**Kick-off: pavement delivery robot, first units**

A campus delivery start-up wants its first robots in users' hands this season. We will build five a year. Each is a four-wheeled, self-driving pavement vehicle that carries one lidded box. It is a mid-priced product: sensible parts, no luxury.

**Load and route**
- It carries the customer's stacking container, 600 x 400 mm and about 330 mm tall with a hinged lid, holding 15 kg. The box lifts out without tools.
- It runs at 5 km/h or more, for 4 hours on a charge.
- Loaded, it climbs a 15% ramp and stays put there with the power off. It mounts a 40 mm kerb from rest.
- It turns on the spot on dry paving.
- With the lid shut it stays within 1000 mm long, 700 mm wide and 800 mm high.
- Two people lift it into a van, so it weighs at most 40 kg empty.
- It works from 5 to 35 °C, in showers and puddle spray. Nobody hoses it.

**Autonomy kit, already chosen**
- Three stereo cameras, 175 x 30 x 43 mm, two M3 threads 80 mm apart, looking ahead and to both sides.
- One 3D lidar, 96 x 90 x 64 mm, two M4 threads 56 mm apart, looking ahead.
- One small laser scanner at the front left corner.
- The software team will move sensors often.

**People**
- A bystander and a distant supervisor can each stop it. The computer keeps logging.
- One person can push it away when it is dead.
- The energy store is changed in the field within 10 minutes, with the box still loaded.

We have a general workshop for metal, plastics and electronics, plus regional firms for casting, moulding, forming, machining, heat treatment and coating, and the usual catalogues.

**Design reasoning**

**What the route asks of the wheels**

I size for 49 kg all-up: 15 kg of payload and 34 kg of robot. That is 480 N, or 120 N a wheel.
- Ramp: 480 N x 0.148 x 0.14 m / 2 = 5 N m a side.
- Kerb of 40 mm: lifting the front half about the edge takes 240 N x 0.098 m = 23.5 N m, or 12 N m a side. The rear wheels follow with the nose up and need more: 480 N x 198 / 256 x 0.098 m = 36 N m, or 18 a side.
- Jolts: I assume 3 g, so 360 N a wheel.

**Decisions**

1. **Skid steering, no steered axle.** Steered wheels need room to swing and linkages, and a plain steered axle cannot turn on the spot. Running the two sides at different speeds can, but the tyres scrub. If every tyre slid straight sideways at a grip of 0.9, a side would need 0.9 x 480 x 0.177 / 0.5 x 0.14 = 21 N m. My closer estimate is 17.

2. **Short wheelbase, wide track: 354 and 500 mm.** A 500 mm wheelbase would raise that upper bound to 30 N m, beyond the drive's 24 N m peak. Turf tyres of 280 x 100 mm then stand 74 mm apart and make the robot 600 mm wide.

3. **One gearmotor a side, with belts.** A gearmotor with brake and encoder is 184 mm long. Two end to end on one axle line need 368 mm, and the chassis is 350 mm wide. So the motors lie side by side, and each drives the nearer axle by a short belt. A long belt links the two axles. Both sides use the same parts, turned half a turn.
   - Motor: 200 W at 3000 rpm is 0.64 N m. Through 25:1 at 90% that gives 14 N m at 120 rpm. The controller's 20 A allow 24 N m.
   - Belts: HTD 8M, 20 mm wide, on 26-tooth pulleys. The peak is 24 N m / 33.1 mm = 725 N, and the belt bears 800 N.
   - Gearhead: its bearings take 1000 N at mid-shaft. The belt runs 23.5 mm from its face.
   - Tension: the motor plate slides on its slots for the short belt. An acetal idler presses the long one; its arm slides along slots in the chassis side.

4. **Wheel loads stay off the gearhead.** Each wheel has its own shaft in two bearings, a 6203 outside and a 6003 inside, 85 mm apart between centres. The outer one locates the shaft and the inner one lets it float. At the 15 mm hub seat, a turn on the spot gives (120 x 46 + 108 x 140) N mm / 331 mm³ = 62 MPa before notch effects. Stainless 420 resists rust and can be hardened under the seal lip; fatigue at the sharp shoulder and keyway has still to be worked out.

5. **Spring brakes on the motors.** Each holds 0.3 N m x 25 = 7.5 N m a side, or 8.3 with the gears' friction, against 5 on the ramp. One twist-lock knob on the rear wall frees both through cables, without power.

6. **A closed sheet-metal chassis below, an open cage above.** A chassis of slotted profile with panels would have a seam at every bar. Moulded shells need tools that five robots a year never repay. So the floor and end walls are one folded sheet of 5052, 1.5 mm thick, with riveted and sealed side panels. A 3 mm plate doubles each side where the axles pass. The cage is 20 mm slotted profile, so a sensor moves by loosening two screws.

7. **The box drops into the cage.** The opening is 614 x 404 mm. The box stands on two rails at 360 mm. Ramps on the lidar's plate and on the tow eye centre it lengthwise, with 2 mm of play at each end.

8. **The battery is low and enters from behind.** 118 W for 4 h is 472 Wh. At 90% use, the 554 Wh pack gives 4.2 h. It slides through a door in the rear wall, under two straps, and the door clamps it between foam pads. The box stays on.

9. **Two stops in one chain.** A mushroom button at the rear and a radio receiver lie in series. Either one drops the contactor, the controller's enable input and both brakes. The computer is fed ahead of that chain.

10. **Filtered air instead of a sealed hot box.** About 60 W stay inside. An estimated 20 m³/h carries 6.7 W/K, so the air alone holds the rise to 9 K, sun not yet counted. An 80 mm fan draws it through louvred filters.

11. **Ten outside cables, four M32 glands.** Slit seals let cables in with their plugs on. Power leads of 6 mm² run from battery through fuse, main switch and contactor to the controller. The board's plugs are keyed by job.

**Making five a year**

- Sheet parts: laser-cut and folded 5052; outside ones are powder coated. Bends are at a radius of one thickness. Outside parts too long for the tumbler have their edges brushed by hand.
- Housings, hubs, caps and spacers: turned 6061.
- Wheel shafts: turned, keyways milled, seal track hardened, seats ground.
- Motor plates: laser-cut, then bored and drilled in one set-up. Idler arms: milled.
- Rim halves: spun 5052 over one mandrel, 40 a year. Milling them from solid would turn most of the block into chips.
- Rails: sawn 6063 profile, drilled or tapped.
- Sensor brackets, guard, rear panel and tow eye: printed PETG, each laid so that its layers suit its load or need little support.
- Gaskets: laser-cut foam. Washers in the foam stop its squeeze at 36%.
- Bought: gearmotors, belts, pulleys, bearings, seals, tyres, battery, electronic modules, sensors, box. The safety board is our own.

**Putting it together, and getting back in**

1. Press nuts into the finished sheets. Rivet in the inner walls with their bearing housings, then the side panels and axle plates.
2. Drop each gearmotor into its notch. Lower pulleys and belts into the bay, slide the shafts through from outside, and screw on the outer housings.
3. Fit idlers, battery tray, fan, the loaded electronics tray and wall units, and wire them.
4. Close the deck, bolt on the cage, and add sensors and wheels.
5. Close the hatch, slide in the battery, test the stops, and set in the box.

With the box out, a hatch of twelve screws gives access to boards, fuses and motor plugs. With wheels, cage, deck, electronics tray and wall units off, the drives come out as they went in, and no rivet is drilled.

**Check against the brief**

| Target | Verdict |
|---|---|
| 600 x 400 box, lifts out | Met: 2 mm free all round |
| 15 kg payload | Met in the sizing: at 3 g the box's rails see 30 MPa and bear 170; to be tested |
| 5 km/h | Met: 120 rpm x 0.88 m = 6.3 km/h; 5.5 at 21 V |
| 4 h | Not shown: 4.2 h by calculation, without cold, ageing or ramps; to be worked out and tested, or the pack must grow |
| 15% ramp, climb and hold | Met: 5 N m needed, 14 driving, 7.5 braked |
| 40 mm kerb from rest | Torque suffices, 18 N m a side of 24; grip is estimated to end near 50 mm; to be tested |
| Turn on the spot | 17 to 21 N m against a 24 peak; to be tested |
| 1000 x 700 x 800 mm | Met: 825 x 600 x 701 |
| 40 kg empty | Met: estimated at 34 |
| Showers, 5 to 35 °C | To be tested |
| Sensors fit and move | Met: cameras and lidar slide along their rails, the scanner a little way up its post |
| Two ways to stop, computer on | Built in; to be tested, radio range included |
| Push when dead | Brakes release by hand; push force to be tested |
| Battery in 10 minutes, box loaded | Box stays on; time to be tested |
| Middle cost | Not costed; to be priced before release |

**Trade-offs and open points**
- A turn on the spot exceeds the motors' 14 N m rating for a few seconds. On the 15% ramp I estimate 22 N m, close to the peak and unproven until tried.
- At peak the short belt has 10% in hand, or 75 N for its slack-side tension. That also loads the gearhead, which leaves little room for over-tightening. If the teeth need more, the belt must be wider.
- The robot is short and tall. Loaded, I limit kerbs to 80 mm with the load low; it overturns at about 120. The inertial unit's signal must cut the torque beyond 20 degrees of pitch; that software has still to be written and tested.
- The chassis is meant to be splash-proof, no more; a spray test must show it.
- The side guard shields the left camera's cable. The satellite antenna's cable passes outside it, about 40 mm above the tread, and relies on its ties. Nothing ties it to the frame over the front tyre, so the guard needs a clip.
- The battery door has seven screws, which seal well but take time. If a change overruns, quarter-turn locks must replace them.

design.py (build123d, millimetres) builds the pieces and their assembly, and ends with product, the parts list, where each made piece names the folder of its shop programs. Its other words: bodies: what moves as one, the first standing still; joins: how the copies of a body hold; joints: a tree, each at 0 in the pose drawn; holds_by: the pair that keeps a setting, or hand, or load; stops: copies that meet at the end of a range; couples: gears, screws, belts and cables; rolls: how it runs on the floor; cables: drawn only; order: each copy with the way it comes from, and how far; show: about six seconds of the product at work; along: threaded on before the wire is fixed; carries: the load of its use; yearly: how many are made in a year; spec: the ratings, loads, sizes and flows of such a product; drives: what moves each axis; tools: tool points with their payload. Part 1 of 3:

FILE: design.py
"""Skid-steer delivery robot: sheet-metal base, profile cage and Euro box. The front is at -x, the left side at -y."""

import math

from build123d import *


# ---- Running gear
TYRE_D, TYRE_W, TREAD_BLOCKS, TREAD_DEPTH = 280, 100, 56, 4.5  # 11 x 4.00-4 turf tyre, run at 1 bar
AXLE_Z, WHEELBASE, MID_X = TYRE_D / 2, 354, 21
TRACK = 500
VALVE_ANGLES = (115, -72)  # of the driven and the trailing wheel, from the drive's x axis
BEAD_D, RIM_W, RIM_D, RIM_LIP = 100, 66, 130, 9  # 4 inch split rim
RIM_T, RIM_R = 2.5, 5
RIM_PCD, RIM_BOLTS, HUB_PCD, HUB_SCREWS = 70, 4, 34, 6
VALVE_HOLE, VALVE_Z = 10, 14

# ---- Chassis
FLOOR_Z, DECK_Z, NOSE_X, TAIL_X, RAKE = 90, 340, -228, 324, 16  # the front wall leans forward from NOSE_X
HALF_W = 175
SKIN, PLATE = 1.5, 3  # of walls and plates; each is bent at a radius of its thickness
DECK_T, GASKET_T, LIMITER_D, LIMITER_T = 2, 2.5, 12, 1.6  # ISO 7089 M6 washers in the foam stop its squeeze at 36 %
LIMITER_GRIP = 0.5  # they stay in the foam when a cover is off
HATCH, HATCH_PITCH = (360, 300), (112, 92)  # service hatch under the box, and its middle screws
LEDGE, SIDE_FLANGE, TAIL_FLANGE, RELIEF = 22, 17, 25, 1  # flanges under the deck and behind the side panels, and the slit at their ends
BRUSHED = 0.3  # open cut edges of pieces too long to tumble are broken by brushing; holes for clinch nuts stay sharp
RIVET_EDGE = 8.5  # rivets stand clear of the bend
TAIL_RIVETS = (125, 170, 216, 261, 307)  # heights
CORNER_RIVET = (308, 320)
NOSE_RIVETS = (125, 186, 247, 275, 314)  # heights
FLOOR_RIVETS = (-205, -70, 70, 205)  # from the middle of the wheelbase
DECK_SCREWS, END_SCREWS = (-270, -65, 65, 290), 110
NOSE_GLANDS, SIDE_GLANDS, GLAND_Z = (-35, 25), (MID_X, 268), 300
GLAND_D, GLAND_BORE, GLAND_H = 32, 25, 35  # M32: an RJ45 or USB-A plug passes beside two cables
GLAND_SEALS, SEAL_HOLES = (2, 3, 3, 2), {2: (5, 10), 3: (4.5, 10)}  # cables in each gland; their diameter and circle
CHARGE_AT, RELEASE_AT = (125, 185), (50, 282)  # charge socket and brake release on the rear wall
DOORWAY, SILL_Z, SILL = (140, 103), 105, 11  # the battery's way through the rear wall, and the gasket's land under it
FAN, FAN_PITCH, FAN_BORE, FAN_AT, OUTLET_Z = (80, 25), 71.5, 76, (-30, 282), 205  # air comes in at the rear wall and leaves at the front
VENT, LOUVRES, VENT_SEAL, FILTER_T = (92, 10), (60, 4, 8, 8), 82, 6  # side and depth; length, gap, pitch and number; inside the seal; mat
DRAIN_D, DRAINS = 5, ((-212, 60), (308, 130))  # in the floor, on both sides
LEDGE_Z, HATCH_Z = DECK_Z - DECK_T - LIMITER_T, DECK_Z + LIMITER_T
SQUEEZE = (GASKET_T - LIMITER_T) / 2  # of each face of a gasket
INSIDE_Y, FLOOR_TOP = HALF_W - SKIN, FLOOR_Z + SKIN
LEDGE_Y = HALF_W - LEDGE / 2 - 0.5

# ---- One drive, measured from the middle of its wheelbase at axle height; +y is outward
DRIVE_L, PLATE_TOP = 468, 40  # axle plate and inner wall
PLATE_SCREWS = ((-24, 29), (24, 29), (0, -31))
ARM_X, ARM_Z, ARM_PITCH = -18, -16, 24  # the idler arm's two screws
ARM_SCREWS = [(ARM_X, ARM_Z + s * ARM_PITCH / 2) for s in (1, -1)]
SLOT_COVER_W = 12
PLATE_WINDOW, PLATE_WINDOW_X = (70, 50), 92  # behind the tyres
TAKE_UP, IDLER_UP, IDLER_DOWN = 8, 4, 8  # travel of motor and idler in their slots; the idler takes up 3.8 of belt
WALL_Y, WALL_TOP, WALL_FLANGE = 98, 52, 28
WALL_RIVETS, WALL_NUTS, WALL_WINDOW, WALL_WINDOW_X = (-215, -75, 75, 215), (-165, -120, 120, 165), (60, 66), (-100, -30)
SPACER_X, SPACER_Z, SPACER_D, SPACER_TAP = 222, 28, 12, 14
HOUSING_D, HOUSING_PCD, SPIGOT_D, SPIGOT_PLAY = 74, 62, 46, 0.25
OUTER_FLANGE, OUTER_H, INNER_FLANGE, INNER_H = 6, 19.5, 5, 10
AXLE_HOLE, END_PLAY, FLOAT = 36, 0.1, 1  # the side panel shuts the 6203's outer ring in, and the shaft floats in the 6003
FLANGE_RING, SWITCH_RING, CORD, RING_GROOVE = 48, 34, 1.5, (2, 1.15)  # O-rings: bores, cord, and width and depth of their grooves
OUTER_BEARING, INNER_BEARING, IDLER_BEARING, SEAL = (17, 40, 12), (17, 35, 10), (8, 22, 7), (17, 30, 7)  # 6203, 6003, 608, DIN 3760
PRESS, SEAT_PRESS, IDLER_PRESS = 0.01, 0.02, 0.1  # m5 in the 6203, N7 round the 6003, and in acetal
GLIDE, SLIP, TRACK_RELIEF, LEAD_IN = 0.01, 0.02, 0.05, 0.5  # H7 round the 6203 and g6 in the 6003; in hubs; h11 under the seal; chamfer
EDGE_BREAK, END_BREAK, TAP_RUNOUT = 0.3, 1, 3  # chamfers, and core hole under a blind thread
PULLEY_SEAT, HUB_SEAT, MOTOR_SEAT = 20, 15, 16
KEY_L, KEYS = 25, {5: (3, 2.3), 6: (3.5, 2.8)}  # DIN 6885 A: width, and depth in shaft and hub
HUB_Y, HUB_NECK, HUB_D, HUB_FLANGE = 205, 26, 46, 14
CAP_D, CAP_SINK, END_TAP = 22, 2, 15
THRUST_D, THRUST_T = 21, 1  # DIN 988 ring between the shaft's narrow shoulder and the hub
TEETH, PITCH, PITCH_LINE, BELT_BACK, GROOVE = 26, 8, 0.69, 1.55, (3.6, 5.4)  # HTD 8M; a groove's depth and width
BELT_W, PULLEY_HUB, PULLEY_RIM, PULLEY_RECESS = 20, 8, 1.5, (32, 51, 16)
MOTOR_REACH, MOTOR_D, MOTOR_PILOT, MOTOR_PCD = 108, 60, 40, 52
GEARHEAD_L, MOTOR_L, BRAKE_L, ENCODER_L, OUTPUT_L, MOTOR_BOX = 62, 78, 28, 16, 45, 126
MOTOR_PLATE, MOTOR_SLOTS, MOTOR_NOTCH, PULLEY_NOTCH = (100, 68, 5), (80, 48), 56, 80  # the gearmotor lifts out through the notches
LEVER_R, LEVER_T, LEVER_SEAT, LEVER_STOP, RELEASE_PULL, PULL_CABLE = 38, 4, 44, 33, 12, 4  # hand release of the brakes
IDLER_Z, IDLER_D, IDLER_W, IDLER_BORE, IDLER_LIP = 38.5, 60, 23, 18, 1.5
ARM_T, ARM_EYE, ARM_END, ARM_BOSS_D, ARM_BOSS_H = 10, 9, 6, 12, 2.5
PITCH_R = TEETH * PITCH / (2 * math.pi)
AXLES_X = (WHEELBASE / 2, -WHEELBASE / 2)  # driven, trailing
MOTOR_X = AXLES_X[0] - MOTOR_REACH
BAY_Y, PLATE_Y, FLANGE_Y = WALL_Y + PLATE, HALF_W + PLATE, WALL_Y + WALL_FLANGE - 10
MOTOR_Y, SHAFT_Y = WALL_Y - MOTOR_PLATE[2], BAY_Y - INNER_BEARING[2]
PULLEY_L = PULLEY_HUB + 2 * PULLEY_RIM + BELT_W + 2
SHORT_Y, LONG_Y = BAY_Y + 3 + PULLEY_L, INSIDE_Y - 2.5  # the pulleys' hub ends; they point outward, so the short belt runs close to the gearhead
SHORT_BELT_Y, LONG_BELT_Y = [y - (PULLEY_HUB + PULLEY_L) / 2 for y in (SHORT_Y, LONG_Y)]
LEVER_Z = -GEARHEAD_L - MOTOR_L - BRAKE_L / 2
IDLER_Y = INSIDE_Y - ARM_T - ARM_BOSS_H
HUB_L, SPACER_L = TRACK / 2 - RIM_T - HUB_Y, INSIDE_Y - BAY_Y
CAP_R, CAP_H = CAP_D / 2 - 0.05, CAP_SINK + 2 * RIM_T
SHAFT_L = HUB_Y + HUB_L - CAP_SINK - 1 - SHAFT_Y  # 1 short, so that the cap draws the hub onto its shoulder
SHAFT_STEPS = [(y - SHAFT_Y, d) for y, d in (  # end, diameter
    (BAY_Y + FLOAT, INNER_BEARING[0] - GLIDE), (HALF_W, PULLEY_SEAT - SLIP), (HALF_W + OUTER_BEARING[2], OUTER_BEARING[0] + PRESS),
    (HUB_Y - THRUST_T, SEAL[0] - TRACK_RELIEF), (SHAFT_Y + SHAFT_L, HUB_SEAT - SLIP))]
SHAFT_KEYS = ((SHORT_Y - 1 - KEY_L / 2, 6, PULLEY_SEAT), (LONG_Y - 1 - KEY_L / 2, 6, PULLEY_SEAT), (HUB_Y + 6 + KEY_L / 2, 5, HUB_SEAT))  # middle, width, seat

# ---- Inside the chassis
TRAY_X, TRAY_LIP = (-215, 152), 12
TRAY_WINDOW, TRAY_WINDOW_AT = (80, 72), (MOTOR_X + 10, -44)  # a hand reaches each motor's plug and release cable
TRAY_Z, TRAY_W = AXLE_Z + WALL_TOP, 2 * (WALL_Y + WALL_FLANGE)
BATTERY, BATTERY_PLAY, BATTERY_TRAY_W, BATTERY_LIP, BATTERY_WINDOW = (170, 130, 80), 0.8, 172, 42, (120, 84)
STRAP_W, STRAPS_X, STRAP_Y = 25, (-60, 30), 78
PAD, PAD_Z, PAD_SQUEEZE = (120, 25, 4), 25, 1.3  # the door clamps the battery between two pads
DOOR_X, PAD_GAP = TAIL_X + LIMITER_T, PAD[2] - PAD_SQUEEZE
BATTERY_X, BATTERY_Z = DOOR_X - PAD_GAP - BATTERY[0] / 2, SILL_Z + 1
STRAP_Z = BATTERY_Z + BATTERY[2] + BATTERY_PLAY
BOARD, BOARD_R, BOARD_AT, BOARD_HOLES, STANDOFF_H = (110, 80, 1.6), 3, (88, 55), (100, 70), 10
BOARD_PLUGS = {"supply": (-35, 29), "12 V": (-3, 29), "5 V": (25, 29), "stop": (-41, -33), "radio": (-31, -33), "enable": (-21, -33), "coil": (-11, -33), "left brake": (1, -33), "right brake": (13, -33), "computer": (25, -33), "precharge": (38, -33)}
SUPPLY_PITCH = 3.96  # JST VH, which fits only the board's inlet
PLUG = (10, 8, 8)  # the keyed plugs on the bought units
UNITS = {  # case; screw; tapped holes underneath; plugs on top
    "Computer": ((110, 110, 40), 4, ((-40, -40), (40, -40), (-40, 40), (40, 40)), {"left": (-47, -36), "front": (-47, -12), "right": (-47, 12), "lidar": (-47, 36), "power": (47, -45), "can": (47, -27), "imu": (47, -9), "gnss": (47, 9), "board": (47, 27), "lan": (47, 45)}),
    "Router": ((83, 74, 25), 3, ((-30, 0), (30, 0)), {"lidar": (-33, -20), "lan": (-33, 20), "power": (33, -24), "antenna": (33, 24)}),
    "Converter 12 V": ((74, 60, 22), 4, ((-25, 0), (25, 0)), {"in": (30, -20), "computer": (-30, -20), "fuses": (-30, 0)}),
    "Converter 5 V": ((46, 32, 16), 3, ((-15, 0), (15, 0)), {"in": (16, 0), "router": (-16, -8), "radio": (-16, 8)}),
    "Inertial unit": ((30, 30, 12), 3, ((-9, 0), (9, 0)), {"data": (0, 0)}),
    "Satellite receiver": ((40, 54, 16), 3, ((0, -18), (0, 18)), {"data": (0, -19), "antenna": (0, 19)}),
    "Radio stop": ((50, 40, 20), 3, ((-16, 0), (16, 0)), {"power": (17, -11), "contact": (-17, 11), "antenna": (-17, -11)}),
    "Motor controller": ((123, 83, 22), 4, ((-52, -32), (52, -32), (-52, 32), (52, 32)), {"left": (-45, 33), "right": (-15, 33), "minus": (20, 33), "plus": (45, 33), "left encoder": (-45, -33), "right encoder": (-15, -33), "can": (20, -33), "enable": (45, -33)}),
    "Contactor": ((68, 44, 10), 4, ((-28, 0), (28, 0)), {"in": (11, 4), "out": (-11, 4), "coil": (0, -12), "link": (0, 14)}),
    "Main switch": ((56, 48, 34), 4, ((-22, 0), (22, 0)), {"in": (-14, 12), "out": (14, 12), "branch": (14, -12)}),
    "Fuse block": ((66, 48, 22), 4, ((-25, 0), (25, 0)), {"in": (23, 16), "board": (-23, 16), "link": (23, 0), "precharge": (-23, 0), "socket": (23, -16), "battery": (-23, -16)}),
    "Sensor fuses": ((44, 48, 22), 4, ((-15, 0), (15, 0)), {"in": (0, -16), "scanner": (-12, 16), "fan": (12, 16)}),
    "Fuse holder": ((26, 56, 16), 4, ((-8, -21.5), (8, -21.5), (-8, 21.5), (8, 21.5)), {"in": (0, -22), "out": (0, 22)}),  # four screws through the left panel
    "Junction post": ((14, 14, 22), 4, ((0, 0),), {"stud": (0, 0)}),  # one screw through the left panel
}
ON_TRAY = {"Computer": (-150, -50), "Router": (-160, 60), "Converter 12 V": (-40, -66), "Converter 5 V": (30, -80), "Inertial unit": (-45, -11), "Satellite receiver": (7, 55), "Radio stop": (30, -30)}
FUSE_AT, POST_AT = (242, 285.5), (263, 320)
ON_RIGHT = {"Motor controller": (-75, 265), "Contactor": (170, 285), "Fuse block": (95, 245), "Sensor fuses": (-190, 265)}  # x and z
SWITCH_AT = (120, 240)  # on the rear wall
CONTACTOR_H, KNOB_D = 52, 30

# ---- Cage: profile 20 x 20, slot 6, core hole for M5
PROFILE, SLOT, LIP, CAVITY, CORE, CORE_HOLE, WEB, PROFILE_R = 20, 6, 1.6, 11, 7.8, 4.2, 1.05, 1.5
CAGE_X, LOWER_Z, UPPER_Z, SUPPORT_X = 317, 370, 547, 195  # the rails' centre lines
CAGE_Y, END_TAP_M5, KEY_HOLE, HEAD_BORE, CAP_T = 212, 14, 4, 11, 2
PEG_HOLE, PEG_L = 4.3, 4  # reamed for the end caps
TIES_X, POST_TIE, BUNDLE_TIE = (0, 68, 275), 527, (-75, -208, 336)
REAR_TIES = 300
HALF = PROFILE / 2
LONG_L, CROSS_L, POST_L = 2 * CAGE_X - PROFILE, 2 * CAGE_Y + PROFILE, UPPER_Z - LOWER_Z - PROFILE
SUPPORT_L, SLOT_DEPTH = CROSS_L - 2 * CAP_T, HALF - CORE / 2

# ---- Euro box 600 x 400 with hinged lid
BOX_L, BOX_W, BOX_H, BOX_INSET, BOX_RIBS, BOX_BANDS = 600, 400, 325, 12, (149, 258), (22, 294, 322)
BOX_WALL, BOX_FOOT, END_RIBS = 2.5, 5, (75, 158)
LID_T, LID_LIP, HINGE_X, HINGE_W, BAND_W, LIP_ENDS = 6, 10, 203, 35, 28, 270
END_LIPS = (25, 150)  # from the middle of each short side
LID_OPEN = 110
BOX_PLAY, BOX_LEAD, BOX_LEAD_ANGLE = 2, 6.5, 30  # to the sensor plate's lip and to the tow eye, whose ramps catch all that the upper rails let through
BOX_Z, BOX_STOP, BOX_RAMP = DECK_Z + PROFILE, CAGE_X - BOX_L / 2 - BOX_PLAY, BOX_LEAD / math.tan(math.radians(BOX_LEAD_ANGLE))

# ---- Sensors and fittings
CAMERA, CAMERA_DROP, BASELINE = (175, 30, 43), 24, 120
CAMERA_SCREWS, BRACKET_SCREWS, BRACKET_T = 80, 148, 6
SCANNER_AT, SCANNER_W, SCANNER_H, HOOD_D, HOOD_H = (-363, -218, 359), 60, 45, 48, 35
SCANNER_SCREWS, FOOT_W = ((-375, -208), (-351, -208)), 35
GUSSET = ((-306, 498), (-331, 498), (-343, 451), (-388, 370), (-388, 359), (-329, 359), (-329, 382), (-306, 382))
GUSSET_SCREWS = (422, 484)
GUSSET_T, WASHER_BORE = 10, 10.5
GUARD = ((-328, 360), (-328, 330), (-303, 299), (-245, 299), (-139, 325), (-139, 360))
LUG_R, LUG_SCREW, LUG_OVER = 20, 18, 2
LIDAR, LIDAR_X, LIDAR_PLUG = (96, 90, 64), -360, (-19, 35)
LIDAR_SCREWS, SENSOR_PLATE, SENSOR_LIP, SENSOR_SCREWS = 56, (74, 124), 18, 108
HELIX_D, HELIX_H, HELIX_Y = 23, 70, -200
WHIP_D, WHIP_H, WHIP_X = 14, 95, 150
PANEL_W, PANEL_D, PANEL_WALL, PANEL_SCREWS = 200, 21, 3, 170
EYE_Y, EYE_D, EYE_BORE, EYE_T, EYE_H, EYE_REACH, EYE_SCREWS = -55, 60, 38, 12, 29, 69, 36
PANEL_GRIP = 19  # under the washers, so that stock screws fill their nuts and clear the slot's floor
STOP_AT, STOP_HOLE = (35, 398), 22.3

# ---- Standard parts
CLEAR = {3: 3.4, 4: 4.5, 5: 5.5, 6: 6.6, 8: 9}  # ISO 273
LOOSE = {4: 5, 5: 6}  # where the nut lies beyond a bend
WASHER = {3: (3.2, 7, 0.5), 4: (4.3, 9, 0.8), 5: (5.3, 10, 1), 6: (6.4, LIMITER_D, LIMITER_T)}  # ISO 7089: bore, outside, thickness
COARSE = {3: 0.5, 4: 0.7, 5: 0.8, 6: 1, 8: 1.25}
BUTTON = {3: (5.7, 1.65, 2), 4: (7.6, 2.2, 2.5), 5: (9.5, 2.75, 3), 6: (10.5, 3.3, 4), 8: (14, 4.4, 5)}  # ISO 7380: head, height, key
SOCKET = {5: (8.5, 5, 4), 8: (13, 8, 6)}  # ISO 4762
CLINCH = {4: (5.4, 7.9), 5: (6.4, 8.7)}  # hole, body
RIVET_HOLE, STANDOFF_D, GLAND_HOLE, CHARGE_HOLE = 4.2, 4.2, GLAND_D + 0.2, 16.2  # rivet holes are drilled through together before setting

UP, DOWN = (Align.CENTER, Align.CENTER, Align.MIN), (Align.CENTER, Align.CENTER, Align.MAX)
SIDES, HANDS = (-1, 1), ("left", "right")


def seat(point, normal, along=None):
    """A place on a face: z is the face's normal."""
    along = along or ((0, 1, 0) if abs(normal[0]) > 0.5 else (1, 0, 0))
    return Location(Plane(point, along, normal))


def outward(x, y, z=0):
    return seat((x, y, z), (0, 1, 0))


def inward(x, y, z=0):
    return seat((x, y, z), (0, -1, 0), (-1, 0, 0))


def sunk(places, depth):
    return [p * Pos(0, 0, -depth) for p in places]


def behind(places, depth):
    """The same places on the far face of a stack so thick."""
    return [p * Pos(0, 0, -depth) * Rot(180, 0, 0) for p in places]


def ring(pcd, count, start=0):
    return [(pcd / 2 * math.cos(a), pcd / 2 * math.sin(a)) for a in (math.radians(start + k * 360 / count) for k in range(count))]


def grid(length, width):
    return [(i * length / 2, j * width / 2) for i in SIDES for j in SIDES]


def drill(d, depth, places):
    with Locations(*places):
        Hole(d / 2, depth)


def rounded(sketch, point, radius):
    fillet(min(sketch.vertices(), key=lambda v: math.dist((v.X, v.Y), point)), radius)


def strip(plane, points, t, r=None):
    """The section of a bent sheet: the points trace one face, and the metal lies to their left."""
    r, near = r or t, [Vector(*p) for p in points]
    left = [Vector(a.Y - b.Y, b.X - a.X).normalized() for a, b in zip(near, near[1:])]
    far = [p + (m + n) * (t / (1 + m.dot(n))) for p, m, n in zip(near, left[:1] + left, left + left[-1:])]
    with BuildSketch(plane) as section:
        Polygon(*near, *far[::-1], align=None)
        for p, q, m, n in zip(near[1:], far[1:], left, left[1:]):
            outer, inner = (p, q) if m.cross(n).Z > 0 else (q, p)
            rounded(section, (outer.X, outer.Y), r + t)
            rounded(section, (inner.X, inner.Y), r)
    return section.sketch


def turned(*points):
    """Half the section of a round piece, as (radius, z) or (radius, z, chamfer)."""
    with BuildSketch(Plane.XZ) as section:
        Polygon(*[p[:2] for p in points], align=None)
        for p in points:
            if len(p) > 2:
                chamfer(min(section.vertices(), key=lambda v: math.dist((v.X, v.Y), p[:2])), p[2])
    return section.sketch


class Loop:
    """A line drawn taut, anticlockwise, round wheels (x, y, radius); one of negative radius presses from outside."""

    def __init__(self, *wheels):
        self.wheels, self.runs, self.meets, self.length = wheels, [], {}, 0
        pairs = list(zip(wheels, wheels[1:] + wheels[:1]))
        ways = [math.atan2(b[1] - a[1], b[0] - a[0]) - math.asin((b[2] - a[2]) / math.dist(a[:2], b[:2])) for a, b in pairs]
        for (a, b), way, after in zip(pairs, ways, ways[1:] + ways[:1]):
            free = math.sqrt(math.dist(a[:2], b[:2]) ** 2 - (b[2] - a[2]) ** 2)
            wrap = abs(b[2]) * ((after - way) * math.copysign(1, b[2]) % (2 * math.pi))
            self.runs.append((self.length, a, b, way, free, wrap))
            self.meets[b] = (self.length + free, math.degrees(way) - 90)
            self.length += free + wrap

    def at(self, s, out=0):
        start, a, b, way, free, _ = [run for run in self.runs if run[0] <= s % self.length][-1]
        s = s % self.length - start
        (x, y, r), way, s = (a, way, s) if s <= free else (b, way + (s - free) / b[2], 0)
        return x + (r + out) * math.sin(way) + s * math.cos(way), y - (r + out) * math.cos(way) + s * math.sin(way)

    def outline(self, out=0):
        with BuildSketch() as shape:
            with BuildLine():
                for start, _, _, _, free, wrap in self.runs:
                    Line(self.at(start, out), self.at(start + free, out))
                    ThreePointArc(*[self.at(start + free + wrap * f, out) for f in (0, 0.5, 1)])
            make_face()
        return shape.sketch

    def first_tooth(self):
        """Where along the belt a tooth lies in a groove of the driven axle's pulley."""
        s, angle = self.meets[self.wheels[0]]
        return (s - self.length + math.radians(VALVE_ANGLES[0] - angle) * PITCH_R) % PITCH

    def meshed(self, wheel, about):
        """The angle next to the given one at which that pulley's grooves take the belt's teeth."""
        s, angle = self.meets[wheel]
        groove, step = angle + math.degrees((self.first_tooth() - s) / PITCH_R), 360 / TEETH
        return groove + step * round((about - groove) / step)


DRIVEN, TRAILING, PINION = [(x, 0, PITCH_R) for x in (*AXLES_X, MOTOR_X)]
SHORT_BELT = Loop(DRIVEN, PINION)  # 424 long
LONG_BELT = Loop(DRIVEN, TRAILING, (0, -IDLER_Z, -IDLER_D / 2 - BELT_BACK))  # 920 long
ARM_HOLES = [(-x, IDLER_Z - z) for x, z in ARM_SCREWS]
ARM = Loop((0, 0, ARM_EYE), *[(*p, ARM_END) for p in ARM_HOLES])

# ---- Where things sit. The two drives are the same parts, half a turn apart.
DRIVES = [Location((MID_X, 0, AXLE_Z), (0, 0, 180)), Location((MID_X, 0, AXLE_Z))]
AXLES = [d * outward(x, 0) * Rot(0, 0, a) for d in DRIVES for x, a in zip(AXLES_X, (VALVE_ANGLES[0], LONG_BELT.meshed(TRAILING, VALVE_ANGLES[1])))]
OUTPUTS = [d * outward(MOTOR_X, 0) * Rot(0, 0, SHORT_BELT.meshed(PINION, -90)) for d in DRIVES]
LEAN = Vector(-math.sin(math.radians(RAKE)), 0, math.cos(math.radians(RAKE)))  # up the front wall
FORWARD = (-LEAN.Z, 0, LEAN.X)  # the front wall's normal


def nose(z):
    return NOSE_X + (z - FLOOR_Z) * LEAN.X / LEAN.Z


def on_side(side, x, z):
    return seat((x, side * HALF_W, z), (0, side, 0))


def on_tail(y, z):
    return seat((TAIL_X, y, z), (1, 0, 0))


def both(places):
    return [d * p for d in DRIVES for p in places]


def keyed(axis, y, width, seat_d):
    return axis * seat((seat_d / 2 - KEYS[width][0], 0, y), (1, 0, 0), (0, 0, 1))


FLANGE_HOLES, GEARHEAD_HOLES = ring(HOUSING_PCD, 3, -90), ring(MOTOR_PCD, 4, 45)
HOUSING_HOLES = [(x + u, -v) for x in AXLES_X for u, v in FLANGE_HOLES]
SPACER_HOLES = [(s * SPACER_X, SPACER_Z) for s in SIDES]
MOTOR_HOLES = [(MOTOR_X + u, v) for u, v in grid(*MOTOR_SLOTS)]
EDGE_RIVETS = [(TAIL_X - RIVET_EDGE, z) for z in TAIL_RIVETS] + [CORNER_RIVET] + [(nose(z) + RIVET_EDGE / LEAN.Z, z) for z in NOSE_RIVETS]
SIDE_RIVETS = [on_side(s, *p) for s in SIDES for p in EDGE_RIVETS]
PLATE_RIVETS = [outward(x, PLATE_Y, FLOOR_Z + RIVET_EDGE - AXLE_Z) for x in FLOOR_RIVETS]
FOOT_RIVETS = [seat((x, FLANGE_Y, FLOOR_Z - AXLE_Z), (0, 0, -1)) for x in WALL_RIVETS]
DECK_SEATS = [Pos(x, s * LEDGE_Y, DECK_Z) for s in SIDES for x in DECK_SCREWS]
DECK_SEATS += [Pos(x, s * END_SCREWS / 2, DECK_Z) for x in (nose(LEDGE_Z) + LEDGE / 2 + 1, TAIL_X - LEDGE / 2 - 0.5) for s in SIDES]
HATCH_RING = (HATCH[0] - LEDGE, HATCH[1] - LEDGE)
HATCH_SEATS = [Pos(x, y, HATCH_Z + SKIN) for x, y in grid(*HATCH_RING) + grid(HATCH_PITCH[0], HATCH_RING[1]) + grid(HATCH_RING[0], HATCH_PITCH[1])]
SUPPORT_SEATS = [Pos(i * SUPPORT_X, s * LEDGE_Y, DECK_Z) for s in SIDES for i in SIDES]
STRAP_SEATS = [Pos(BATTERY_X + x, s * STRAP_Y, FLOOR_TOP + 2 * SKIN) for x in STRAPS_X for s in SIDES]
DOOR = seat((DOOR_X, 0, SILL_Z), (1, 0, 0))
DOOR_HOLES = [(s * (DOORWAY[0] + LEDGE) / 2, k * (DOORWAY[1] + LEDGE / 2) / 2) for s in SIDES for k in range(3)]
DOOR_HOLES += [(0, DOORWAY[1] + LEDGE / 2)]  # draws the thin wall over the doorway onto the gasket
DOOR_SEATS = [DOOR * Pos(x, y, PLATE) for x, y in DOOR_HOLES]
PADS = [seat((BATTERY_X + s * (BATTERY[0] / 2 + PAD_GAP), 0, BATTERY_Z + PAD_Z), (-s, 0, 0)) for s in SIDES]
VENTS = [on_tail(*FAN_AT), seat((nose(OUTLET_Z), 0, OUTLET_Z), FORWARD, (0, -1, 0))]  # inlet, outlet
VENT_HOLES = grid(FAN_PITCH, FAN_PITCH)
VENT_SEATS = [[vent * Pos(*p) for p in VENT_HOLES] for vent in VENTS]
FAN_SEAT, RELEASE = behind(VENTS, SKIN)[0], on_tail(*RELEASE_AT)
TRAY_SEATS = [Pos(MID_X + x, s * FLANGE_Y, TRAY_Z + SKIN) for s in SIDES for x in (WALL_NUTS[0], WALL_NUTS[2])]
STANDOFFS = [Pos(BOARD_AT[0] + x, BOARD_AT[1] + y, TRAY_Z) for x, y in grid(*BOARD_HOLES)]
GLANDS = [seat((nose(GLAND_Z), y, GLAND_Z), FORWARD) for y in NOSE_GLANDS] + [on_side(1, x, GLAND_Z) * Rot(0, 0, turn) for x, turn in zip(SIDE_GLANDS, (-90, 0))]
MOUNTS = {name: Pos(*at, TRAY_Z + SKIN) for name, at in ON_TRAY.items()} | {name: inward(x, INSIDE_Y, z) * Rot(0, 0, 180) for name, (x, z) in ON_RIGHT.items()} | {
    "Main switch": seat((TAIL_X - SKIN, *SWITCH_AT), (-1, 0, 0), (0, -1, 0)),
    "Fuse holder": seat((FUSE_AT[0], -INSIDE_Y, FUSE_AT[1]), (0, 1, 0), (-1, 0, 0)),
    "Junction post": seat((POST_AT[0], -INSIDE_Y, POST_AT[1]), (0, 1, 0), (-1, 0, 0)),
}
UNIT_SEATS = {name: behind([MOUNTS[name] * Pos(*p) for p in unit[2]], SKIN) for name, unit in UNITS.items()}
UNIT_SCREWS = {name: f"Unit screw M{unit[1]}" if name in ON_TRAY else "Wall screw" for name, unit in UNITS.items()}
CAMERAS = [seat((0, -CAGE_Y - HALF, UPPER_Z), (0, -1, 0)), seat((-CAGE_X - HALF, 0, UPPER_Z), (-1, 0, 0), (0, -1, 0)), seat((0, CAGE_Y + HALF, UPPER_Z), (0, 1, 0), (-1, 0, 0))]
SCANNER = Pos(*SCANNER_AT)
LIDAR_SEAT = Pos(LIDAR_X, 0, LOWER_Z + HALF + PLATE)
PANEL = seat((CAGE_X + HALF, 0, LOWER_Z), (1, 0, 0))
STOP = seat((CAGE_X + HALF + PANEL_D, *STOP_AT), (1, 0, 0), (0, 0, 1))
HINGE = (0, -BOX_W / 2 + LID_T / 2, BOX_Z + BOX_H + LID_T / 2)
# Faces of the cage with a hammer nut under them; x runs along the slot
BRACKET_SLOTS = [c * Pos(s * BRACKET_SCREWS / 2, 0) for c in CAMERAS for s in SIDES]
GUSSET_SLOTS = [seat((-CAGE_X, -CAGE_Y - HALF, z), (0, -1, 0), (0, 0, 1)) for z in GUSSET_SCREWS]
GUARD_SLOTS = [seat((-SUPPORT_X + s * LUG_SCREW, -CAGE_Y, LOWER_Z - HALF), (0, 0, -1)) for s in SIDES]
SENSOR_SLOTS = [seat((-CAGE_X, s * SENSOR_SCREWS / 2, LOWER_Z + HALF), (0, 0, 1), (0, 1, 0)) for s in SIDES]
PANEL_SLOTS = [PANEL * Pos(s * PANEL_SCREWS / 2, z) for z in (0, UPPER_Z - LOWER_Z) for s in SIDES]
SUPPORT_SLOTS = [seat((x, y, LOWER_Z - HALF), (0, 0, -1)) for x, y in grid(2 * SUPPORT_X, 2 * CAGE_Y)]
EYE_SLOTS = [seat((CAGE_X, EYE_Y + s * EYE_SCREWS / 2, LOWER_Z + HALF), (0, 0, 1), (0, 1, 0)) for s in SIDES]
ANTENNA_SLOTS = [seat((-CAGE_X, HELIX_Y, UPPER_Z + HALF), (0, 0, 1), (0, 1, 0))] + [Pos(s * WHIP_X, CAGE_Y, UPPER_Z + HALF) for s in SIDES]
TIES = [seat((x, -CAGE_Y, LOWER_Z), (1, 0, 0)) for x in TIES_X] + [seat((CAGE_X, s * REAR_TIES / 2, LOWER_Z), (0, -1, 0)) for s in SIDES] + [seat((-CAGE_X, -CAGE_Y, POST_TIE), (0, 0, 1), (0, -1, 0))]
LONG_RAILS = [seat((0, s * CAGE_Y, z), (1, 0, 0)) for z in (LOWER_Z, UPPER_Z) for s in SIDES]
POSTS = [Pos(x, y, (LOWER_Z + UPPER_Z) / 2) for x, y in grid(2 * CAGE_X, 2 * CAGE_Y)]
SUPPORTS = [seat((s * SUPPORT_X, 0, DECK_Z + HALF), (0, -1, 0)) for s in SIDES]


def ends(places, length):
    return [p * turn * Pos(0, 0, length / 2) for p in places for turn in (Rot(180, 0, 0), Rot(0, 0, 0))]


# ======== Chassis ========
def door_outline(margin, lift=0):
    """The battery's doorway, or with a margin the door that covers it."""
    sill = min(margin, SILL)
    with BuildSketch(Plane(DOOR).offset(lift)) as outline:
        with Locations((0, -sill)):
            RectangleRounded(DOORWAY[0] + 2 * margin, DOORWAY[1] + margin + sill, 4, align=(Align.CENTER, Align.MIN))
    return outline.sketch


def sheet_band(section, length, brushed, **way):
    """One stretch of the tub's sheet, its cut edges broken on both faces once it is brushed."""
    with BuildPart() as band:
        extrude(section, length, **way)
        if brushed:
            corners = [edge for edge in band.edges() if math.isclose(edge.length, SKIN, abs_tol=0.01)]
            cut = band.faces().filter_by(lambda face: any(edge in corners for edge in face.edges()))
            chamfer([edge for edge in cut.edges() if edge not in corners], BRUSHED)
    return band.part


def make_tub(brushed=True):
    """Floor and end walls in one sheet, with flanges for the side panels and the deck."""
    web, lean = INSIDE_Y - 2 * SKIN, math.tan(math.radians(45 + RAKE / 2))
    nose_top, nose_l = LEDGE_Z - 2 * SKIN * lean * LEAN.Z, (LEDGE_Z - FLOOR_Z) / LEAN.Z
    floor = [(NOSE_X, FLOOR_Z), (TAIL_X, FLOOR_Z)]
    flanges = [  # start, way along the wall, way into the tub, length, width
        (Vector(NOSE_X + 3.5, 0, FLOOR_Z), Vector(1, 0, 0), Vector(0, 0, 1), TAIL_X - NOSE_X - 7, SIDE_FLANGE),
        (Vector(NOSE_X, 0, FLOOR_Z) + LEAN * (SIDE_FLANGE + 1), LEAN, -Vector(FORWARD), nose_l - SIDE_FLANGE - 10, SIDE_FLANGE),
        (Vector(TAIL_X, 0, FLOOR_Z + SIDE_FLANGE + 1), Vector(0, 0, 1), Vector(-1, 0, 0), LEDGE_Z - FLOOR_Z - SIDE_FLANGE - 5, TAIL_FLANGE),
    ]
    walls = [(nose(nose_top), nose_top), *floor, (TAIL_X, LEDGE_Z - 2 * SKIN)]
    ledges = [(nose(LEDGE_Z) + LEDGE, LEDGE_Z), (nose(LEDGE_Z), LEDGE_Z), *floor, (TAIL_X, LEDGE_Z), (TAIL_X - LEDGE, LEDGE_Z)]
    with BuildPart() as tub:
        add(sheet_band(strip(Plane.XZ, walls, SKIN), web, brushed, both=True))
        add(sheet_band(strip(Plane.XZ, ledges, SKIN), HALF_W - LEDGE - 1, brushed, both=True))
        for start, along, into, length, width in flanges:
            across = Plane(start, (0, 1, 0), Vector(0, 1, 0).cross(into))
            add(sheet_band(strip(across, [(-INSIDE_Y, width), (-INSIDE_Y, 0), (INSIDE_Y, 0), (INSIDE_Y, width)], SKIN), length, brushed, dir=along))
            if along.Z:  # under its flanges an end wall runs out to the side panels
                with BuildSketch(Plane(start - along * RELIEF, across.x_dir, across.z_dir), mode=Mode.PRIVATE) as tab:
                    Rectangle(2 * INSIDE_Y, SKIN, align=(Align.CENTER, Align.MIN))
                add(sheet_band(tab.sketch, SIDE_FLANGE - 3.5, brushed, dir=-along))
        with Locations(*both([outward(-10, INSIDE_Y, FLOOR_Z + SIDE_FLANGE - AXLE_Z)])):
            Box(44, 20, 2 * PLATE + 1, mode=Mode.SUBTRACT)  # room for the idler arm
        drill(RIVET_HOLE, 7, SIDE_RIVETS + both(PLATE_RIVETS + FOOT_RIVETS))
        drill(CLINCH[4][0], 7, DECK_SEATS[-4:] + STRAP_SEATS + DOOR_SEATS)
        extrude(door_outline(0), -2 * PLATE, mode=Mode.SUBTRACT)
        drill(FAN_BORE, 3, VENTS)
        drill(DRAIN_D, 3, [(x, s * y, FLOOR_Z) for x, y in DRAINS for s in SIDES])
        drill(CLEAR[4], 3, UNIT_SEATS["Main switch"] + VENT_SEATS[0] + VENT_SEATS[1])
        drill(KNOB_D + 1, 3, [on_tail(*SWITCH_AT)])
        drill(CHARGE_HOLE, 3, [on_tail(*CHARGE_AT), RELEASE])
        drill(GLAND_HOLE, 3, GLANDS[:2])
    return tub.part


def pierce_for_drive(drive, axle_hole, nut_hole):
    """The holes that side panel and axle plate share."""
    drill(axle_hole, 7, [drive * outward(x, HALF_W) for x in AXLES_X])
    drill(nut_hole, 7, [drive * outward(x, HALF_W, z) for x, z in (*HOUSING_HOLES, *PLATE_SCREWS)])
    drill(CLEAR[5], 7, [drive * outward(x, HALF_W, z) for x, z in SPACER_HOLES])
    drill(RIVET_HOLE, 7, [drive * p for p in PLATE_RIVETS])
    with BuildSketch(*[Plane(drive * outward(x, HALF_W, z + (IDLER_UP - IDLER_DOWN) / 2)) for x, z in ARM_SCREWS]) as slots:
        SlotCenterToCenter(IDLER_UP + IDLER_DOWN, CLEAR[4], 90)
    extrude(slots.sketch, 7, both=True, mode=Mode.SUBTRACT)


def side_panel(side, units, brushed):
    top = LEDGE_Z - 2 * SKIN
    bend = [(side * HALF_W, top - 1), (side * HALF_W, LEDGE_Z), (side * (HALF_W - LEDGE), LEDGE_Z)]
    with BuildPart() as panel:
        with BuildSketch(Plane.XZ.offset(-side * (HALF_W - SKIN / 2))) as wall:
            Polygon((NOSE_X, FLOOR_Z), (TAIL_X, FLOOR_Z), (TAIL_X, top), (nose(top), top), align=None)
            fillet(wall.vertices().group_by(Axis.Y)[0], 2 * SKIN)
        extrude(amount=SKIN / 2, both=True)
        if brushed:
            chamfer(panel.edges().filter_by(Plane.XZ).filter_by_position(Axis.Z, FLOOR_Z - 1, top - 1), BRUSHED)
        extrude(strip(Plane.YZ.offset(nose(top - 1)), bend[::side], SKIN), TAIL_X - nose(top - 1), dir=(1, 0, 0))
        pierce_for_drive(DRIVES[side > 0], AXLE_HOLE, CLINCH[5][0])
        drill(RIVET_HOLE, 3, [p for p in SIDE_RIVETS if p.position.Y * side > 0])
        drill(CLINCH[4][0], 7, [p for p in DECK_SEATS if p.position.Y * side > 0])
        drill(CLINCH[5][0], 7, [p for p in SUPPORT_SEATS if p.position.Y * side > 0])
        drill(CLEAR[4], 3, [p for name in units for p in UNIT_SEATS[name]])
        if side > 0:
            drill(GLAND_HOLE, 3, GLANDS[2:])
    return panel.part


def make_left_panel(brushed=True):
    return side_panel(-1, ("Fuse holder", "Junction post"), brushed)


def make_right_panel(brushed=True):
    return side_panel(1, ON_RIGHT, brushed)


def make_axle_plate(brushed=True):
    with BuildPart() as plate:
        with BuildSketch(Plane.XZ.offset(-PLATE_Y)):
            with Locations((0, PLATE_TOP)):
                RectangleRounded(DRIVE_L, AXLE_Z - FLOOR_Z + PLATE_TOP, 4, align=(Align.CENTER, Align.MAX))
            with GridLocations(2 * PLATE_WINDOW_X, 0, 2, 1):
                RectangleRounded(*PLATE_WINDOW, 10, mode=Mode.SUBTRACT)
        extrude(amount=PLATE)
        if brushed:
            chamfer(plate.edges().filter_by(Plane.XZ), BRUSHED)
        pierce_for_drive(Location(), SPIGOT_D + SPIGOT_PLAY, CLEAR[5])
    return plate.part


def make_slot_cover():  # slides with the idler arm and keeps spray out of its slots
    with BuildPart() as cover:
        with BuildSketch():
            SlotOverall(ARM_PITCH + 2 * (IDLER_UP + IDLER_DOWN + CLEAR[4]), SLOT_COVER_W, 90)
        extrude(amount=SKIN)
        drill(CLEAR[4], 3, [(0, s * ARM_PITCH / 2) for s in SIDES])
    return cover.part


def deck_outline(z):
    with BuildSketch(Plane.XY.offset(z)) as outline:
        with Locations((TAIL_X, 0)):
            RectangleRounded(TAIL_X - nose(LEDGE_Z), 2 * HALF_W, 3, align=(Align.MAX, Align.CENTER))
    return outline.sketch


def hatch_outline(z, inset=0):
    with BuildSketch(Plane.XY.offset(z)) as outline:
        RectangleRounded(HATCH[0] - 2 * inset, HATCH[1] - 2 * inset, 8)
    return outline.sketch


def make_deck(brushed=True):
    with BuildPart() as deck:
        extrude(deck_outline(DECK_Z), -DECK_T)
        extrude(hatch_outline(DECK_Z, LEDGE), -DECK_T, mode=Mode.SUBTRACT)
        if brushed:
            chamfer(deck.edges().filter_by(Plane.XY), BRUSHED)
        drill(LOOSE[4], 3, DECK_SEATS)
        drill(CLEAR[6], 3, SUPPORT_SEATS)
        drill(CLINCH[4][0], 7, HATCH_SEATS)
    return deck.part


def make_hatch(brushed=True):  # boards, plugs, fuses, motors and belts are reached through it once the box is out
    with BuildPart() as hatch:
        extrude(hatch_outline(HATCH_Z), SKIN)
        if brushed:
            chamfer(hatch.edges().filter_by(Plane.XY), BRUSHED)
        drill(CLEAR[4], 3, HATCH_SEATS)
    return hatch.part


def make_hatch_gasket():
    with BuildPart() as gasket:
        extrude(hatch_outline(DECK_Z - SQUEEZE), GASKET_T)
        extrude(hatch_outline(DECK_Z - SQUEEZE, LEDGE), GASKET_T, mode=Mode.SUBTRACT)
        drill(LIMITER_D - LIMITER_GRIP, 7, HATCH_SEATS)
    return gasket.part


def make_gasket():
    with BuildPart() as gasket:
        extrude(deck_outline(LEDGE_Z - SQUEEZE), GASKET_T)
        with BuildSketch(Plane.XY.offset(LEDGE_Z - SQUEEZE)):
            with Locations((TAIL_X - LEDGE, 0)):
                RectangleRounded(TAIL_X - nose(LEDGE_Z) - 2 * LEDGE, 2 * (HALF_W - LEDGE), 5, align=(Align.MAX, Align.CENTER))
        extrude(amount=GASKET_T, mode=Mode.SUBTRACT)
        drill(LIMITER_D - LIMITER_GRIP, 7, DECK_SEATS + SUPPORT_SEATS)
    return gasket.part


def make_battery_door():
    with BuildPart() as door:
        extrude(door_outline(LEDGE), PLATE)
        drill(CLEAR[4], PLATE, DOOR_SEATS)
    return door.part


def make_door_gasket():
    with BuildPart() as gasket:
        extrude(door_outline(LEDGE, SQUEEZE), -GASKET_T)
        extrude(door_outline(0, SQUEEZE), -GASKET_T, mode=Mode.SUBTRACT)
        drill(LIMITER_D - LIMITER_GRIP, 7, DOOR_SEATS)
    return gasket.part


def make_inner_wall():  # the motor plate bridges its notch
    low, edge = FLOOR_TOP - AXLE_Z, WALL_Y + WALL_FLANGE
    with BuildPart() as wall:
        extrude(strip(Plane.YZ, [(edge, WALL_TOP), (WALL_Y, WALL_TOP), (WALL_Y, low), (edge, low)], PLATE), DRIVE_L / 2, both=True)
        drill(SPIGOT_D + SPIGOT_PLAY, 5, [outward(x, WALL_Y) for x in AXLES_X])
        drill(CLINCH[5][0], 5, [outward(x, WALL_Y, z) for x, z in HOUSING_HOLES + MOTOR_HOLES])
        drill(CLEAR[5], 5, [outward(x, WALL_Y, z) for x, z in SPACER_HOLES])
        drill(RIVET_HOLE, 7, FOOT_RIVETS)
        drill(CLINCH[4][0], 5, [Pos(x, FLANGE_Y, WALL_TOP) for x in WALL_NUTS])
        with BuildSketch(Plane.XZ.offset(-WALL_Y)):
            with Locations(*[(x, 0) for x in WALL_WINDOW_X]):
                RectangleRounded(*WALL_WINDOW, 12)
            for width, floor, radius in ((MOTOR_NOTCH, -MOTOR_NOTCH / 2, 8), (PULLEY_NOTCH, WALL_TOP - 4 * PLATE, 3)):
                with Locations((MOTOR_X, floor)):
                    RectangleRounded(width, 2 * WALL_TOP, radius, align=(Align.CENTER, Align.MIN))
        extrude(amount=-WALL_FLANGE, mode=Mode.SUBTRACT)
    return wall.part


def make_spacer():
    r, faces = SPACER_D / 2, [Pos(0, 0, 0), Pos(0, 0, SPACER_L)]
    with BuildPart() as spacer:
        revolve(turned((0, 0), (r, 0, LEAD_IN), (r, SPACER_L, LEAD_IN), (0, SPACER_L)))
        drill(5, SPACER_TAP, faces)  # M5
        drill(5 - COARSE[5], SPACER_TAP + TAP_RUNOUT, faces)
    return spacer.part


def make_electronics_tray():
    (front, rear), lip = TRAY_X, TRAY_Z + TRAY_LIP
    with BuildPart() as tray:
        extrude(strip(Plane.XZ, [(front, lip), (front, TRAY_Z), (rear, TRAY_Z), (rear, lip)], SKIN), TRAY_W / 2, both=True)
        drill(LOOSE[4], 3, TRAY_SEATS)
        for name in ON_TRAY:
            drill(CLEAR[UNITS[name][1]], 3, UNIT_SEATS[name])
        drill(STANDOFF_D, 3, STANDOFFS)
        with BuildSketch(*[Plane(d * Pos(*TRAY_WINDOW_AT, WALL_TOP)) for d in DRIVES]):
            RectangleRounded(*TRAY_WINDOW, 12)
        extrude(amount=SKIN, mode=Mode.SUBTRACT)
    return tray.part


def make_battery_tray():
    """A plinth level with the door's sill: the battery slides along it, under the straps, up to its lip."""
    foot, leg, top = BATTERY_TRAY_W / 2, BATTERY[1] / 2 - 1, BATTERY_Z - FLOOR_TOP - SKIN
    lip, end = -BATTERY[0] / 2 - PAD_GAP - SKIN, BATTERY[0] / 2 - 4
    with BuildPart() as tray:
        extrude(strip(Plane.YZ.offset(end), [(-foot, 0), (-leg, 0), (-leg, top), (leg, top), (leg, 0), (foot, 0)], SKIN), -2 * end)
        extrude(strip(Plane.XZ, [(lip, top + BATTERY_LIP), (lip, top), (0, top)], SKIN), PAD[0] / 2 + 1, both=True)
        drill(CLEAR[4], 3, [(x, s * STRAP_Y) for x in STRAPS_X for s in SIDES])
        with BuildSketch(Plane.XY.offset(top)):
            RectangleRounded(*BATTERY_WINDOW, 12)  # lets air under the cells
        extrude(amount=SKIN, mode=Mode.SUBTRACT)
    return tray.part


def make_battery_strap():
    leg, foot, top = BATTERY[1] / 2 + BATTERY_PLAY, BATTERY_TRAY_W / 2, STRAP_Z - FLOOR_TOP - SKIN
    with BuildPart() as strap:
        extrude(strip(Plane.YZ, [(-foot, 0), (-leg, 0), (-leg, top), (leg, top), (leg, 0), (foot, 0)], SKIN), STRAP_W / 2, both=True)
        drill(CLEAR[4], 3, [(0, s * STRAP_Y) for s in SIDES])
    return strap.part


def make_battery_pad():
    with BuildPart() as pad:
        with BuildSketch():
            RectangleRounded(*PAD[:2], 3)
        extrude(amount=PAD[2])
    return pad.part


def make_safety_board():
    with BuildPart() as board:
        with BuildSketch():
            RectangleRounded(*BOARD[:2], BOARD_R)
        extrude(amount=BOARD[2])
        drill(3.2, 3, grid(*BOARD_HOLES))
    return board.part


# ======== Drive ========
OUTER_SEAT = OUTER_BEARING[2] + END_PLAY - PLATE
SEAL_SEAT = OUTER_H - 2
OUTER_BORE = [((OUTER_BEARING[1] + GLIDE) / 2, 0.2 - PLATE, LEAD_IN), ((OUTER_BEARING[1] + GLIDE) / 2, OUTER_SEAT), (17.5, OUTER_SEAT), (17.5, OUTER_SEAT + 1), (SEAL[1] / 2, OUTER_SEAT + 1, LEAD_IN), (SEAL[1] / 2, SEAL_SEAT), (11, SEAL_SEAT), (11, OUTER_H)]
INNER_BORE = [((INNER_BEARING[1] - SEAT_PRESS) / 2, -PLATE, LEAD_IN), ((INNER_BEARING[1] - SEAT_PRESS) / 2, INNER_BEARING[2] - PLATE), (15.5, INNER_BEARING[2] - PLATE), (15.5, INNER_H)]


def ring_groove(bore):
    with BuildSketch() as groove:
        Circle(bore / 2 + RING_GROOVE[0])
        Circle(bore / 2, mode=Mode.SUBTRACT)
    return groove.sketch


def housing(bore, flange):
    """A flanged bearing housing; z = 0 is the face that lies on the wall."""
    r, rim, low, top = SPIGOT_D / 2, HOUSING_D / 2, bore[0][1], bore[-1][1]
    with BuildPart() as body:
        revolve(turned((r, low, LEAD_IN), (r, 0), (rim, 0, LEAD_IN), (rim, flange, LEAD_IN), (r, flange), (r, top, END_BREAK), *bore[::-1]))
        drill(CLEAR[5], OUTER_H, FLANGE_HOLES)
    return body.part


def make_outer_housing():
    with BuildPart() as body:
        add(housing(OUTER_BORE, OUTER_FLANGE))
        extrude(ring_groove(FLANGE_RING), RING_GROOVE[1], mode=Mode.SUBTRACT)
    return body.part


def make_inner_housing():
    return housing(INNER_BORE, INNER_FLANGE)

def make_wheel_shaft():
    (z1, d1), (z2, d2), (z3, d3), (z4, d4), (z5, d5) = SHAFT_STEPS
    with BuildPart() as shaft:
        revolve(turned((0, 0), (d1 / 2, 0, END_BREAK), (d1 / 2, z1), (d2 / 2, z1, EDGE_BREAK), (d2 / 2, z2, EDGE_BREAK), (d3 / 2, z2), (d3 / 2, z3), (d4 / 2, z3), (d4 / 2, z4, EDGE_BREAK), (d5 / 2, z4), (d5 / 2, z5, END_BREAK), (0, z5)))
        for y, width, seat_d in SHAFT_KEYS:
            with BuildSketch(Plane(keyed(Location(), y - SHAFT_Y, width, seat_d))):
                SlotOverall(KEY_L, width)
            extrude(amount=width, mode=Mode.SUBTRACT)
        drill(6, END_TAP, [Pos(0, 0, SHAFT_L)])  # M6
        drill(6 - COARSE[6], END_TAP + TAP_RUNOUT, [Pos(0, 0, SHAFT_L)])
    return shaft.part


def make_hub():
    back, floor = HUB_L - HUB_FLANGE, HUB_L - CAP_SINK
    with BuildPart() as hub:
        revolve(turned((HUB_SEAT / 2, 0, EDGE_BREAK), (HUB_NECK / 2, 0, LEAD_IN), (HUB_NECK / 2, back), (HUB_D / 2, back, LEAD_IN), (HUB_D / 2, HUB_L, LEAD_IN), (CAP_D / 2, HUB_L, EDGE_BREAK), (CAP_D / 2, floor), (HUB_SEAT / 2, floor)))
        Box(HUB_SEAT / 2 + KEYS[5][1], 5, HUB_L, align=(Align.MIN, Align.CENTER, Align.MIN), mode=Mode.SUBTRACT)
        drill(5, HUB_FLANGE, [Pos(x, y, HUB_L) for x, y in ring(HUB_PCD, HUB_SCREWS)])  # M5
    return hub.part


def make_hub_cap():
    """Draws the hub onto the shaft and centres the rim."""
    with BuildPart() as cap:
        revolve(turned((CLEAR[6] / 2, 0), (CAP_R, 0, LEAD_IN), (CAP_R, CAP_H, LEAD_IN), (CLEAR[6] / 2, CAP_H)))
    return cap.part


RIM_FACE = [(CAP_D / 2 + 0.05, 0), (BEAD_D / 2, 0), (BEAD_D / 2, RIM_W / 2), (RIM_D / 2, RIM_W / 2), (RIM_D / 2, RIM_W / 2 + RIM_LIP)]


def make_rim_half():
    with BuildPart() as rim:
        revolve(strip(Plane.XZ, RIM_FACE, RIM_T, RIM_R))
        drill(CLEAR[5], 4, ring(HUB_PCD, HUB_SCREWS))
        drill(CLEAR[8], 4, ring(RIM_PCD, RIM_BOLTS, 45))
        drill(VALVE_HOLE, 4, [seat((BEAD_D / 2, 0, VALVE_Z), (1, 0, 0))])
    return rim.part


def make_motor_plate():
    length, width, t = MOTOR_PLATE
    with BuildPart() as plate:
        with BuildSketch():
            RectangleRounded(length, width, 6)
            Circle(MOTOR_PILOT / 2, mode=Mode.SUBTRACT)
            with Locations(*grid(*MOTOR_SLOTS)):
                SlotCenterToCenter(TAKE_UP, CLEAR[5], mode=Mode.SUBTRACT)
        extrude(amount=t)
        chamfer(max(plate.faces().sort_by(Axis.Z)[-1].edges().filter_by(GeomType.CIRCLE), key=lambda e: e.radius), LEAD_IN)
        drill(CLEAR[5], t, GEARHEAD_HOLES)
    return plate.part


def make_idler_arm():
    with BuildPart() as arm:
        extrude(ARM.outline(), ARM_T)
        Cylinder(ARM_BOSS_D / 2, ARM_T + ARM_BOSS_H, align=UP)  # bears on the inner ring only
        drill(8, 2 * ARM_T, [(0, 0)])  # M8
        drill(4, ARM_T, ARM_HOLES)  # M4
    return arm.part


IDLER_SEAT = [((IDLER_BEARING[1] - IDLER_PRESS) / 2, 0, LEAD_IN), ((IDLER_BEARING[1] - IDLER_PRESS) / 2, IDLER_W - IDLER_LIP), (IDLER_BORE / 2, IDLER_W - IDLER_LIP), (IDLER_BORE / 2, IDLER_W)]


def make_idler_roller():  # its lip lies between the bearings and the arm, so it cannot walk off
    with BuildPart() as roller:
        revolve(turned((IDLER_D / 2, 0, LEAD_IN), (IDLER_D / 2, IDLER_W, LEAD_IN), *IDLER_SEAT[::-1]))
    return roller.part


# ======== Cage ========
def profile():
    half = [(SLOT / 2, HALF), (SLOT / 2, HALF - LIP), (CAVITY / 2, HALF - LIP), (CAVITY / 2, CAVITY / 2 + WEB), (CORE / 2 - WEB, CORE / 2)]
    with BuildSketch() as section:
        RectangleRounded(PROFILE, PROFILE, PROFILE_R)
        Circle(CORE_HOLE / 2, mode=Mode.SUBTRACT)
        with PolarLocations(0, 4):
            Polygon(*half[::-1], *[(-x, y) for x, y in half], align=None, mode=Mode.SUBTRACT)
    return section.sketch


def tapped_rail(length):
    with BuildPart() as rail:
        extrude(profile(), length / 2, both=True)
        drill(5, END_TAP_M5, ends([Location()], length))  # M5
    return rail.part


def make_long_rail():
    return tapped_rail(LONG_L)


def make_post():
    return tapped_rail(POST_L)


KEY_HOLES = [seat((0, 0, s * CAGE_Y), way) for way in ((1, 0, 0), (0, 1, 0)) for s in SIDES]
SUPPORT_HOLES = [seat((0, up * HALF, s * y), (0, up, 0)) for up, y in ((1, LEDGE_Y), (-1, CAGE_Y)) for s in SIDES]


def make_cross_rail():
    """The heads of the cage screws lie in its slots; the key reaches them through the core."""
    with BuildPart() as rail:
        extrude(profile(), CROSS_L / 2, both=True)
        chamfer([edge for end in rail.faces().filter_by(Plane.XY) for edge in end.outer_wire().edges()], BRUSHED)
        drill(KEY_HOLE, HALF, KEY_HOLES)
    return rail.part


def make_support_rail():
    with BuildPart() as rail:
        extrude(profile(), SUPPORT_L / 2, both=True)
        drill(LOOSE[5], PROFILE, SUPPORT_HOLES)
        drill(PEG_HOLE, PEG_L + 2, ends([Location()], SUPPORT_L))
        drill(HEAD_BORE, SLOT_DEPTH, SUPPORT_HOLES)  # the heads sink in and bear on the core
    return rail.part


# ======== Brackets ========
def make_camera_bracket():
    low = -CAMERA_DROP - CAMERA[1] / 2 + 2
    with BuildPart() as bracket:
        with BuildSketch():
            with Locations((0, low)):
                RectangleRounded(CAMERA[0] - 2, HALF - 3 - low, 7, align=(Align.CENTER, Align.MIN))
            with Locations((0, -CAMERA_DROP)):
                RectangleRounded(20, 18, 3, mode=Mode.SUBTRACT)  # for the plug
        extrude(amount=BRACKET_T)
        drill(CLEAR[4], BRACKET_T, [(s * BRACKET_SCREWS / 2, 0) for s in SIDES])
        drill(CLEAR[3], BRACKET_T, [(s * CAMERA_SCREWS / 2, -CAMERA_DROP) for s in SIDES])
    return bracket.part


def make_scanner_bracket():
    """A gusset on the front left post, with a foot that the scanner hangs from."""
    back, (toe, sole), (heel, _) = -CAGE_Y - HALF, GUSSET[4], GUSSET[5]
    with BuildPart() as bracket:
        with BuildSketch(Plane.XZ.offset(-back)) as web:
            Polygon(*GUSSET, align=None)
            for corner, radius in ((0, 3), (1, 3), (2, 40), (3, 6), (6, 1), (7, 3)):
                rounded(web, GUSSET[corner], radius)
        extrude(amount=GUSSET_T)
        with Locations((toe, back - GUSSET_T, sole)):
            Box(heel - toe, FOOT_W, BRACKET_T, align=Align.MIN)
        with BuildSketch(Plane.YZ.offset((toe + heel) / 2 - 3)):
            Polygon((back, sole + BRACKET_T), (back - GUSSET_T + FOOT_W, sole + BRACKET_T), (back, sole + 45), align=None)  # rib
        extrude(amount=1.5, both=True)
        drill(CLEAR[4], GUSSET_T, GUSSET_SLOTS)
        drill(CLEAR[3], BRACKET_T, [(x, y, sole) for x, y in SCANNER_SCREWS])
    return bracket.part


def make_side_guard():
    """Keeps the cable loops off the front left tyre; its two lugs straddle the support rail."""
    back, top = Plane.XZ.offset(CAGE_Y - HALF - LUG_OVER), LOWER_Z - HALF
    with BuildPart() as guard:
        with BuildSketch(back) as skirt:
            Polygon(*GUARD, align=None)
            for corner in GUARD[1:-1]:
                rounded(skirt, corner, 6)
        extrude(amount=BRACKET_T)
        with BuildSketch(back):
            with Locations((-SUPPORT_X, top)):
                SlotCenterToCenter(PROFILE, 2 * LUG_R)
                Rectangle(4 * LUG_R, 2 * LUG_R, align=(Align.CENTER, Align.MIN), mode=Mode.SUBTRACT)
        extrude(amount=PROFILE + LUG_OVER)
        with Locations((-SUPPORT_X, -CAGE_Y, top)):
            Box(PROFILE + 0.8, 2 * PROFILE, 2 * PROFILE + 0.8, mode=Mode.SUBTRACT)
        with Locations(*sunk(GUARD_SLOTS, -LUG_R)):
            CounterBoreHole(CLEAR[4] / 2, WASHER_BORE / 2, LUG_R - BRACKET_T, LUG_R)
    return guard.part


def make_sensor_plate():
    """Carries the lidar; its flared lip leads the box in and keeps it from sliding into the lidar."""
    reach, width = SENSOR_PLATE
    with BuildPart() as plate:
        extrude(strip(Plane.XZ, [(-reach, 0), (BOX_STOP, 0), (BOX_STOP, SENSOR_LIP), (BOX_STOP - BOX_LEAD, SENSOR_LIP + BOX_RAMP)], PLATE), width / 2, both=True)
        fillet(plate.edges().filter_by(Axis.Z).group_by(Axis.X)[0], 5)
        fillet(plate.edges().filter_by(Plane.XZ).group_by(Axis.Z)[-1], 2)
        drill(CLEAR[4], PLATE, [(x, s * pitch / 2) for s in SIDES for x, pitch in ((0, SENSOR_SCREWS), (LIDAR_X + CAGE_X, LIDAR_SCREWS))])
    return plate.part
